**Kick-off: bipolar plate for the 20-cell PEM fuel cell stack**

Our stack team needs the plate that lies between neighbouring cells. It must spread hydrogen over one face and air over the other, keep the two gases apart, and pass current and heat through to the next cell. We will build twenty stacks of twenty cells a year, so plan for 400 plates. Aim for $80 a plate, with all tooling written off in the first year.

These stack parts are fixed:
- Cooling plates are 160 x 140 mm, and the new plate must match that outline. They are fed with 60 °C water at their edges, one every four cells.
- Four M4 tie rods in 5.4 mm insulating sleeves stand on a 146 x 126 mm pattern, centred on the outline. They clamp the stack to 15 kN.
- Each membrane sits in a rigid PEN frame 0.45 mm thick, equal to the membrane plus both diffusion layers when clamped. The layers need 1 to 1.5 MPa.
- Silicone beads on both faces of the frame are 0.7 mm wide and 0.6 ±0.02 mm high, with round tops. They need 15 to 35% squeeze.

Gas openings and bead lines in the frames and cooling plates will follow your layout.

Targets:
- Carry 40 A at no more than 0.7 A/cm², losing at most 1 W in the plate and its two contacts.
- Lose at most 5 kPa on the air side at 40 A with twice the air consumed, and still clear product water.
- Hold 2 bar gauge without leakage or crossover.
- Keep membranes below 80 °C; each cell gives off 24 W.
- Survive humid gas at 60 to 80 °C and condensate at pH 3.
- Keep the pitch of plate plus frame within 2 mm, and the plate within 200 g.
- Keep neighbouring plates in register within 0.2 mm.

---

**What the stack asks of one plate**

At 40 A and 0.7 A/cm² the active field needs at least 57 cm². The clamp sets the upper end. Gas at 2 bar over the sealed rectangle pushes back with 137 x 117 x 0.2 = 3.2 kN, and I estimate 0.9 kN for the beads. A field of 68 x 97 mm, 66 cm², takes 9.3 kN at 1.4 MPa. That leaves 1.6 kN of the 15 kN to keep the frame seated, and the current density is 0.6 A/cm².

The frame is as thick as the clamped membrane and diffusion layers. So rib tops and border can lie in one plane, and the plate needs no step between field and edge.

**Steel, because of pitch and acid**

Moulded graphite resists the acid and conducts well, but it needs about 1 mm of solid web to stay gas-tight. With 0.45 mm grooves on both faces that makes a 1.9 mm plate and a 2.35 mm pitch, over the 2 mm limit. Aluminium is light, but pH 3 condensate attacks it through any pinhole in a coating. Stainless steel 316L stays tight in a thin web and tolerates the condensate.

Its weakness is the oxide skin. Bare, I expect the two contacts to lose about 5 W at 40 A. A 2 micrometre chromium nitride coat on polished steel should bring that to about 0.5 W. The steel itself hardly counts: its resistance of about 0.3 microohm loses 0.5 mW at 40 A.

**Three passes of twelve channels**

The field holds 36 rows of channel, and the question is how to connect them.

- **Twelve channels in three passes.** Each channel is 1.2 mm wide, 0.4 mm deep and about 228 mm long. Twice the consumed air is 1.7 l/min at 75 °C and atmospheric pressure. Through 12 x 1.2 x 0.4 = 5.8 mm² that is 5 m/s. With a hydraulic diameter of 0.6 mm, laminar friction gives about 2 kPa.
- **Thirty-six straight channels.** A third of the flow per channel over a third of the length gives a ninth of the loss, about 0.2 kPa. A water plug can resist with up to about 0.4 kPa of surface tension, so it could stay put.
- **Five passes of seven channels.** The loss rises about 2.9 times to 6 kPa, over the limit.

Three passes win. Channels 0.3 mm deep would lose nearly 5 kPa before any moisture is added, so the depth stays at 0.4 mm.

The pitch is 2.75 mm, which leaves ribs of 1.55 mm. The outermost channel of the first reversal is the innermost of the second. All twelve lengths then fall between 228.2 and 229.2 mm, within 0.5%, so the flow divides evenly.

**Four ports and one pattern**

An odd number of passes puts inlet and outlet on a diagonal. Turned over about the long axis, the same pattern joins the other two ports. One drawing and one milling program therefore serve both faces, and equal metal leaves each side.

Each port is 37 x 14 mm with R2 corners, on 107 x 66 mm centres. The twelve mouths span 31.5 mm and open into the straight part of the port's inner edge. A port has 515 mm² of opening. Twenty cells have 20 x 5.76 = 115 mm² of channel, so the duct is wide enough to feed them evenly.

Coolant needs no port, since the cooling plates are fed at their edges.

**Sealing two gases on one face**

A main groove runs round the field and its two open ports, stepping inwards past the other pair. Each of that pair gets its own ring. No seal groove crosses a channel on its own face. The narrowest land beside a seal groove is 1.9 mm, between a port and its ring.

The grooves are 0.45 mm deep, which squeezes a 0.6 mm bead by 25%. With ±0.02 mm on both bead and groove, the squeeze runs from 19 to 31%. At 1.2 mm wide, the groove is about 68% full, so warm silicone has room to swell.

The beads facing the next plate do cross this plate's open channels. The frame bridges them. Taken as a simply supported strip over 1.2 mm, under an estimated 1.5 MPa of bead pressure, it sags about 0.001 mm. The bead is squeezed 0.15 mm.

**Choosing the sheet**

The thinnest place is where seal grooves lie back to back. I want at least 0.2 mm there.

| Sheet | Web between seal grooves | Mass |
|---|---|---|
| 1.0 mm | 0.10 mm | not pursued |
| 1.21 mm | 0.31 mm | about 170 g |
| 1.5 mm | 0.60 mm | about 215 g |

The 1.5 mm sheet breaks the mass limit, so I take 1.21 mm. At worst, depth errors take 0.04 mm, the sheet tolerance about 0.05 mm and polishing 0.01 mm, which leaves 0.21 mm. Between channel floors the web is 0.41 mm.

Strength is not critical. If all 15 kN went through the roughly 2,800 mm² where rib lies over rib, the stress would be 5.4 MPa, against a yield strength of about 200.

**Making 400 a year without dies**

Stamping corrugates the sheet, so one face becomes the negative of the other. Two independent gas patterns would need two joined sheets. A die set at an assumed $30,000 would also add $75 a plate, nearly the whole price aim. Photo-etching needs no dies and could cut finer channels, but our shop has no etching line. I mill the grooves.

The blank, ports and undersized corner holes are laser-cut from bright annealed, tension-levelled sheet. The corner holes are reamed to 5.5 H7 and the blank is deburred. Both faces are then milled, located from those same holes. Brushing, electropolishing and coating follow.

Our smallest practical end mill is 1.191 mm, which sets the 1.2 mm width of every groove. Floors are flat and bends are true arcs. I estimate 14 minutes of milling a plate, about 93 hours a year.

**Holes that locate twice**

Laser-cut holes alone would vary too much for 0.2 mm register. A reamed hole, still within 5.5 H7 after polishing and coating, has at most 0.112 mm of play on a 5.4 mm sleeve, so two plates pushed opposite ways differ by that much. The rest is left for hole position, which the reaming jig must hold.

**Bought items and stacking**

The plate is one piece; only sheet is bought for it. It drops over the sleeved rods, followed by a diffusion layer, the framed membrane with its beads in the grooves, another diffusion layer and the next plate. A cooling plate starts the stack, and another follows every fourth cell. With a plate at both ends of each group of four cells, a stack takes 25 plates, or 500 a year against the planned 400, unless the cooling plates carry gas channels themselves. The stack team must settle this before release. The rods are tightened crosswise in stages, then the stack is tested for leaks, crossover and shorts.

**Check against the brief**

- **Outline and rods:** met, 160 x 140 mm with holes on 146 x 126 mm.
- **Pitch:** met, 1.21 + 0.45 = 1.66 mm against 2 mm.
- **Mass:** met, about 170 g against 200 g.
- **Current density:** met, 0.6 against 0.7 A/cm².
- **Layer pressure:** 1.4 MPa by calculation; to be tested with pressure film.
- **Bead squeeze:** met, 19 to 31% within the allowed 15 to 35%.
- **Electrical loss:** to be tested; estimated 0.5 W.
- **Air loss and water removal:** to be tested. About 2 kPa dry; saturated air may add half or more.
- **2 bar without leakage or crossover:** to be tested on every plate.
- **Membrane temperature:** to be tested. At an estimated 0.32 K/W a cell, the middle membranes run 48 x 0.16 + 24 x 0.32 = 15 K above the water, at 75 °C. The cooling plate's own rise comes on top and must stay within the 4.6 K left below 80 °C.
- **Corrosion:** to be tested on coated plates.
- **Register:** to be tested; play takes 0.11 of the 0.2 mm.
- **$80 a plate:** not costed. Stock sheet, no dies, one groove width and one pattern for both faces serve it, but sheet, shop hours, jig, polishing and coating still have to be priced.

Three weak spots remain. The web under the seals has almost no margin at worst tolerances, so this stays open until the supplier agrees to hold the sheet to at least 1.16 mm. The seal depends on a rigid frame; a membrane with only a thin edge film would sag into the channels and leak. And the plate has no cooling of its own, so the stack cannot space its cooling plates any further apart.

design.py (build123d, millimetres) builds the pieces and their assembly, and ends with product, the parts list, where each made piece names the folder of its shop programs. Its other words: bodies: what moves as one, the first standing still; order: each copy with the way it comes from, and how far; stands: false if it is held, hung or bolted down; mounted: what a wall, door or bench holds; part_of: the larger machine; carries: the load of its use; yearly: how many are made in a year; spec: the ratings, loads, sizes and flows of such a product; tools: tool points with their payload.

FILE: design.py
"""Bipolar plate of a PEM fuel cell: hydrogen runs over the upper face, air under the lower."""
from build123d import *


MATERIAL = "stainless steel 316L"
LENGTH, WIDTH, CORNER_R = 160, 140, 4
THICKNESS = 1.21  # stock sheet

# Corner holes, ISO 286 H7: they keep the plates and membrane frames of a stack in register
HOLE_D, HOLE_INSET = 5.5, 7
HOLE_X, HOLE_Y = LENGTH / 2 - HOLE_INSET, WIDTH / 2 - HOLE_INSET
SLEEVE_D = HOLE_D - 0.1  # the stack's insulating sleeves on M4 tie rods

GROOVE_W = 1.2
CHANNEL_DEPTH = 0.4  # a third of the sheet stays as the web between the gases

# Flow field: a band of channels crosses the plate three times
CHANNELS, PITCH, BEND_R = 12, 2.75, 2.5
BAND = CHANNELS * PITCH
FIELD_X = 33.5  # the outermost channel of each reversal

# Ports, each centred on a pass of the band
PORT_W, PORT_L, PORT_R = 14, 37, 2
PORT_X, PORT_Y = 53.5, BAND

# Centre lines of the seal grooves
SEAL_INSET, SEAL_STEP_X, SEAL_R = 11.5, 39, 2.5
SEAL_X, SEAL_Y = LENGTH / 2 - SEAL_INSET, WIDTH / 2 - SEAL_INSET
RING_GAP = 2.5  # from the port's edge

# The stack's membrane assembly has a rigid PEN frame, as thick as the membrane and both diffusion layers.
# The frame bears on the border, stops the squeeze and bridges the channel mouths under the seals
MEMBRANE_T, DIFFUSION_T = 0.05, 0.2  # as clamped at 1.4 MPa
FRAME_T = MEMBRANE_T + 2 * DIFFUSION_T
BEAD_W, BEAD_H = 0.7, 0.6  # round-topped silicone beads moulded on that frame, height +-0.02
SQUEEZE = 0.25
SEAL_DEPTH, SEAL_DEPTH_TOL = BEAD_H * (1 - SQUEEZE), 0.02  # the bead fills 70% of its groove

# All four ports carry gas. Each cell's 24 W pass through the plates' thickness to the stack's cooler plates,
# which take water at 60 C by their own edge fittings and keep the membranes under 80 C
CELLS_PER_COOLER = 4

UPPER_FACE = Plane.XY.offset(THICKNESS)
LOWER_FACE = Plane.XY.rotated((180, 0, 0))  # the same pattern turned over joins the air ports


def channel_path(i):
    """Port to port. The outermost channel of one reversal is the innermost of the other, which evens their lengths."""
    j = CHANNELS - 1 - i
    y = (i - j) * PITCH / 2
    right, left = FIELD_X - i * PITCH, j * PITCH - FIELD_X
    right_r, left_r = min(BEND_R, BAND / 2 - y), min(BEND_R, BAND / 2 + y)
    with BuildLine() as path:
        FilletPolyline((-PORT_X, BAND - y), (right, BAND - y), (right, y),
                       (left, y), (left, -BAND - y), (PORT_X, -BAND - y),
                       radius=[right_r, right_r, left_r, left_r])
    return path.wire()


def seal_path():
    """Round the field and its two ports, stepping in past the ports of the other gas."""
    half = [(SEAL_STEP_X, SEAL_Y), (-SEAL_X, SEAL_Y), (-SEAL_X, 0), (-SEAL_STEP_X, 0)]
    with BuildLine() as path:
        FilletPolyline(*half, *[(-x, -y) for x, y in half], radius=SEAL_R, close=True)
    return path.wire()


def ring_path():
    """Round a port of the other gas."""
    x, y = PORT_W / 2 + RING_GAP, PORT_L / 2 + RING_GAP
    with BuildLine(Pos(PORT_X, PORT_Y)) as path:
        FilletPolyline((x, -y), (x, y), (-x, y), (-x, -y), radius=PORT_R + RING_GAP, close=True)
    return path.wire()


def make_bipolar_plate():
    channels = [channel_path(i) for i in range(CHANNELS)]
    seals = [seal_path(), ring_path(), Rot(Z=180) * ring_path()]
    with BuildPart() as plate:
        with BuildSketch():
            RectangleRounded(LENGTH, WIDTH, CORNER_R)
            with GridLocations(2 * PORT_X, 2 * PORT_Y, 2, 2):
                RectangleRounded(PORT_W, PORT_L, PORT_R, mode=Mode.SUBTRACT)
        extrude(amount=THICKNESS)
        with Locations(UPPER_FACE), GridLocations(2 * HOLE_X, 2 * HOLE_Y, 2, 2):
            Hole(HOLE_D / 2)
        with BuildSketch(UPPER_FACE, LOWER_FACE):
            for path in channels:
                trace(path, line_width=GROOVE_W)
        extrude(amount=-CHANNEL_DEPTH, mode=Mode.SUBTRACT)
        with BuildSketch(UPPER_FACE, LOWER_FACE):
            for path in seals:
                trace(path, line_width=GROOVE_W)
        extrude(amount=-SEAL_DEPTH, mode=Mode.SUBTRACT)
    return plate.part


if __name__ == "__main__":
    bipolar_plate = make_bipolar_plate()
    assembly = Compound(children=[
        Location((0, 0, 0)) * bipolar_plate,  # Bipolar plate-1
    ])

HYDROGEN_Z, AIR_Z = THICKNESS - CHANNEL_DEPTH / 2, CHANNEL_DEPTH / 2
FLOW_X, FLOW_Y = PORT_X - PORT_W / 2 - GROOVE_W, PITCH / 2  # just inside the mouths of a middle channel

product = {
    "name": "Metal bipolar plate for a PEM fuel cell",
    "yearly": 400,
    "part_of": "PEM fuel cell stack",
    "stands": False,
    "mounted": ["Bipolar plate-1"],  # no wall or bench: the neighbouring cells clamp both faces
    # The bright finish is silver-grey chromium nitride on polished steel
    "pieces": {"Bipolar plate": {"folder": "bipolar_plate", "material": MATERIAL, "finish": "stainless steel"}},
    "bodies": {"plate": ["Bipolar plate-1"]},
    "order": [{"put": ["Bipolar plate-1"]}],
    # Clamping: 9.3 kN on the field, 0.9 on the beads and 3.2 against 2 bar of gas; the rest keeps the frame seated
    "carries": [{"on": ["Bipolar plate-1"], "newtons": 15000}],
    "spec": {
        "size": [LENGTH, WIDTH, THICKNESS],
        "grams": 170,
        # Direct current through one cell at 0.6 A/cm2, and the loss in the plate's two contacts
        "volts": 0.65, "amps": 40, "hz": 0, "ka": 0.13, "watts_lost": 0.5, "ip": "IP00",
        "cooling": f"conduction to an edge-fed cooler plate every {CELLS_PER_COOLER} cells",
        "mates": [["Bipolar plate-1", f"tie rod holes {2 * HOLE_X:g} x {2 * HOLE_Y:g} for sleeves {SLEEVE_D:g}"],
                  ["Bipolar plate-1", f"rigid membrane frame {FRAME_T:g} thick with beads {BEAD_W:g} x {BEAD_H:g}"],
                  ["Bipolar plate-1", f"edge-fed cooler plate {LENGTH} x {WIDTH}"]],
        "swap": {"pull": [0, 0, 1], "grip": "Bipolar plate-1", "release": "tie rod nuts", "live": False, "tools": True},
        "flows": [  # open channels, which only the neighbouring cells and the stack's seals close
            {"of": "hydrogen", "bar": 2,
             "in": [-FLOW_X, FLOW_Y + BAND, HYDROGEN_Z], "out": [FLOW_X, FLOW_Y - BAND, HYDROGEN_Z]},
            {"of": "air", "bar": 2,
             "in": [FLOW_X, FLOW_Y + BAND, AIR_Z], "out": [-FLOW_X, FLOW_Y - BAND, AIR_Z]},
        ],
    },
}
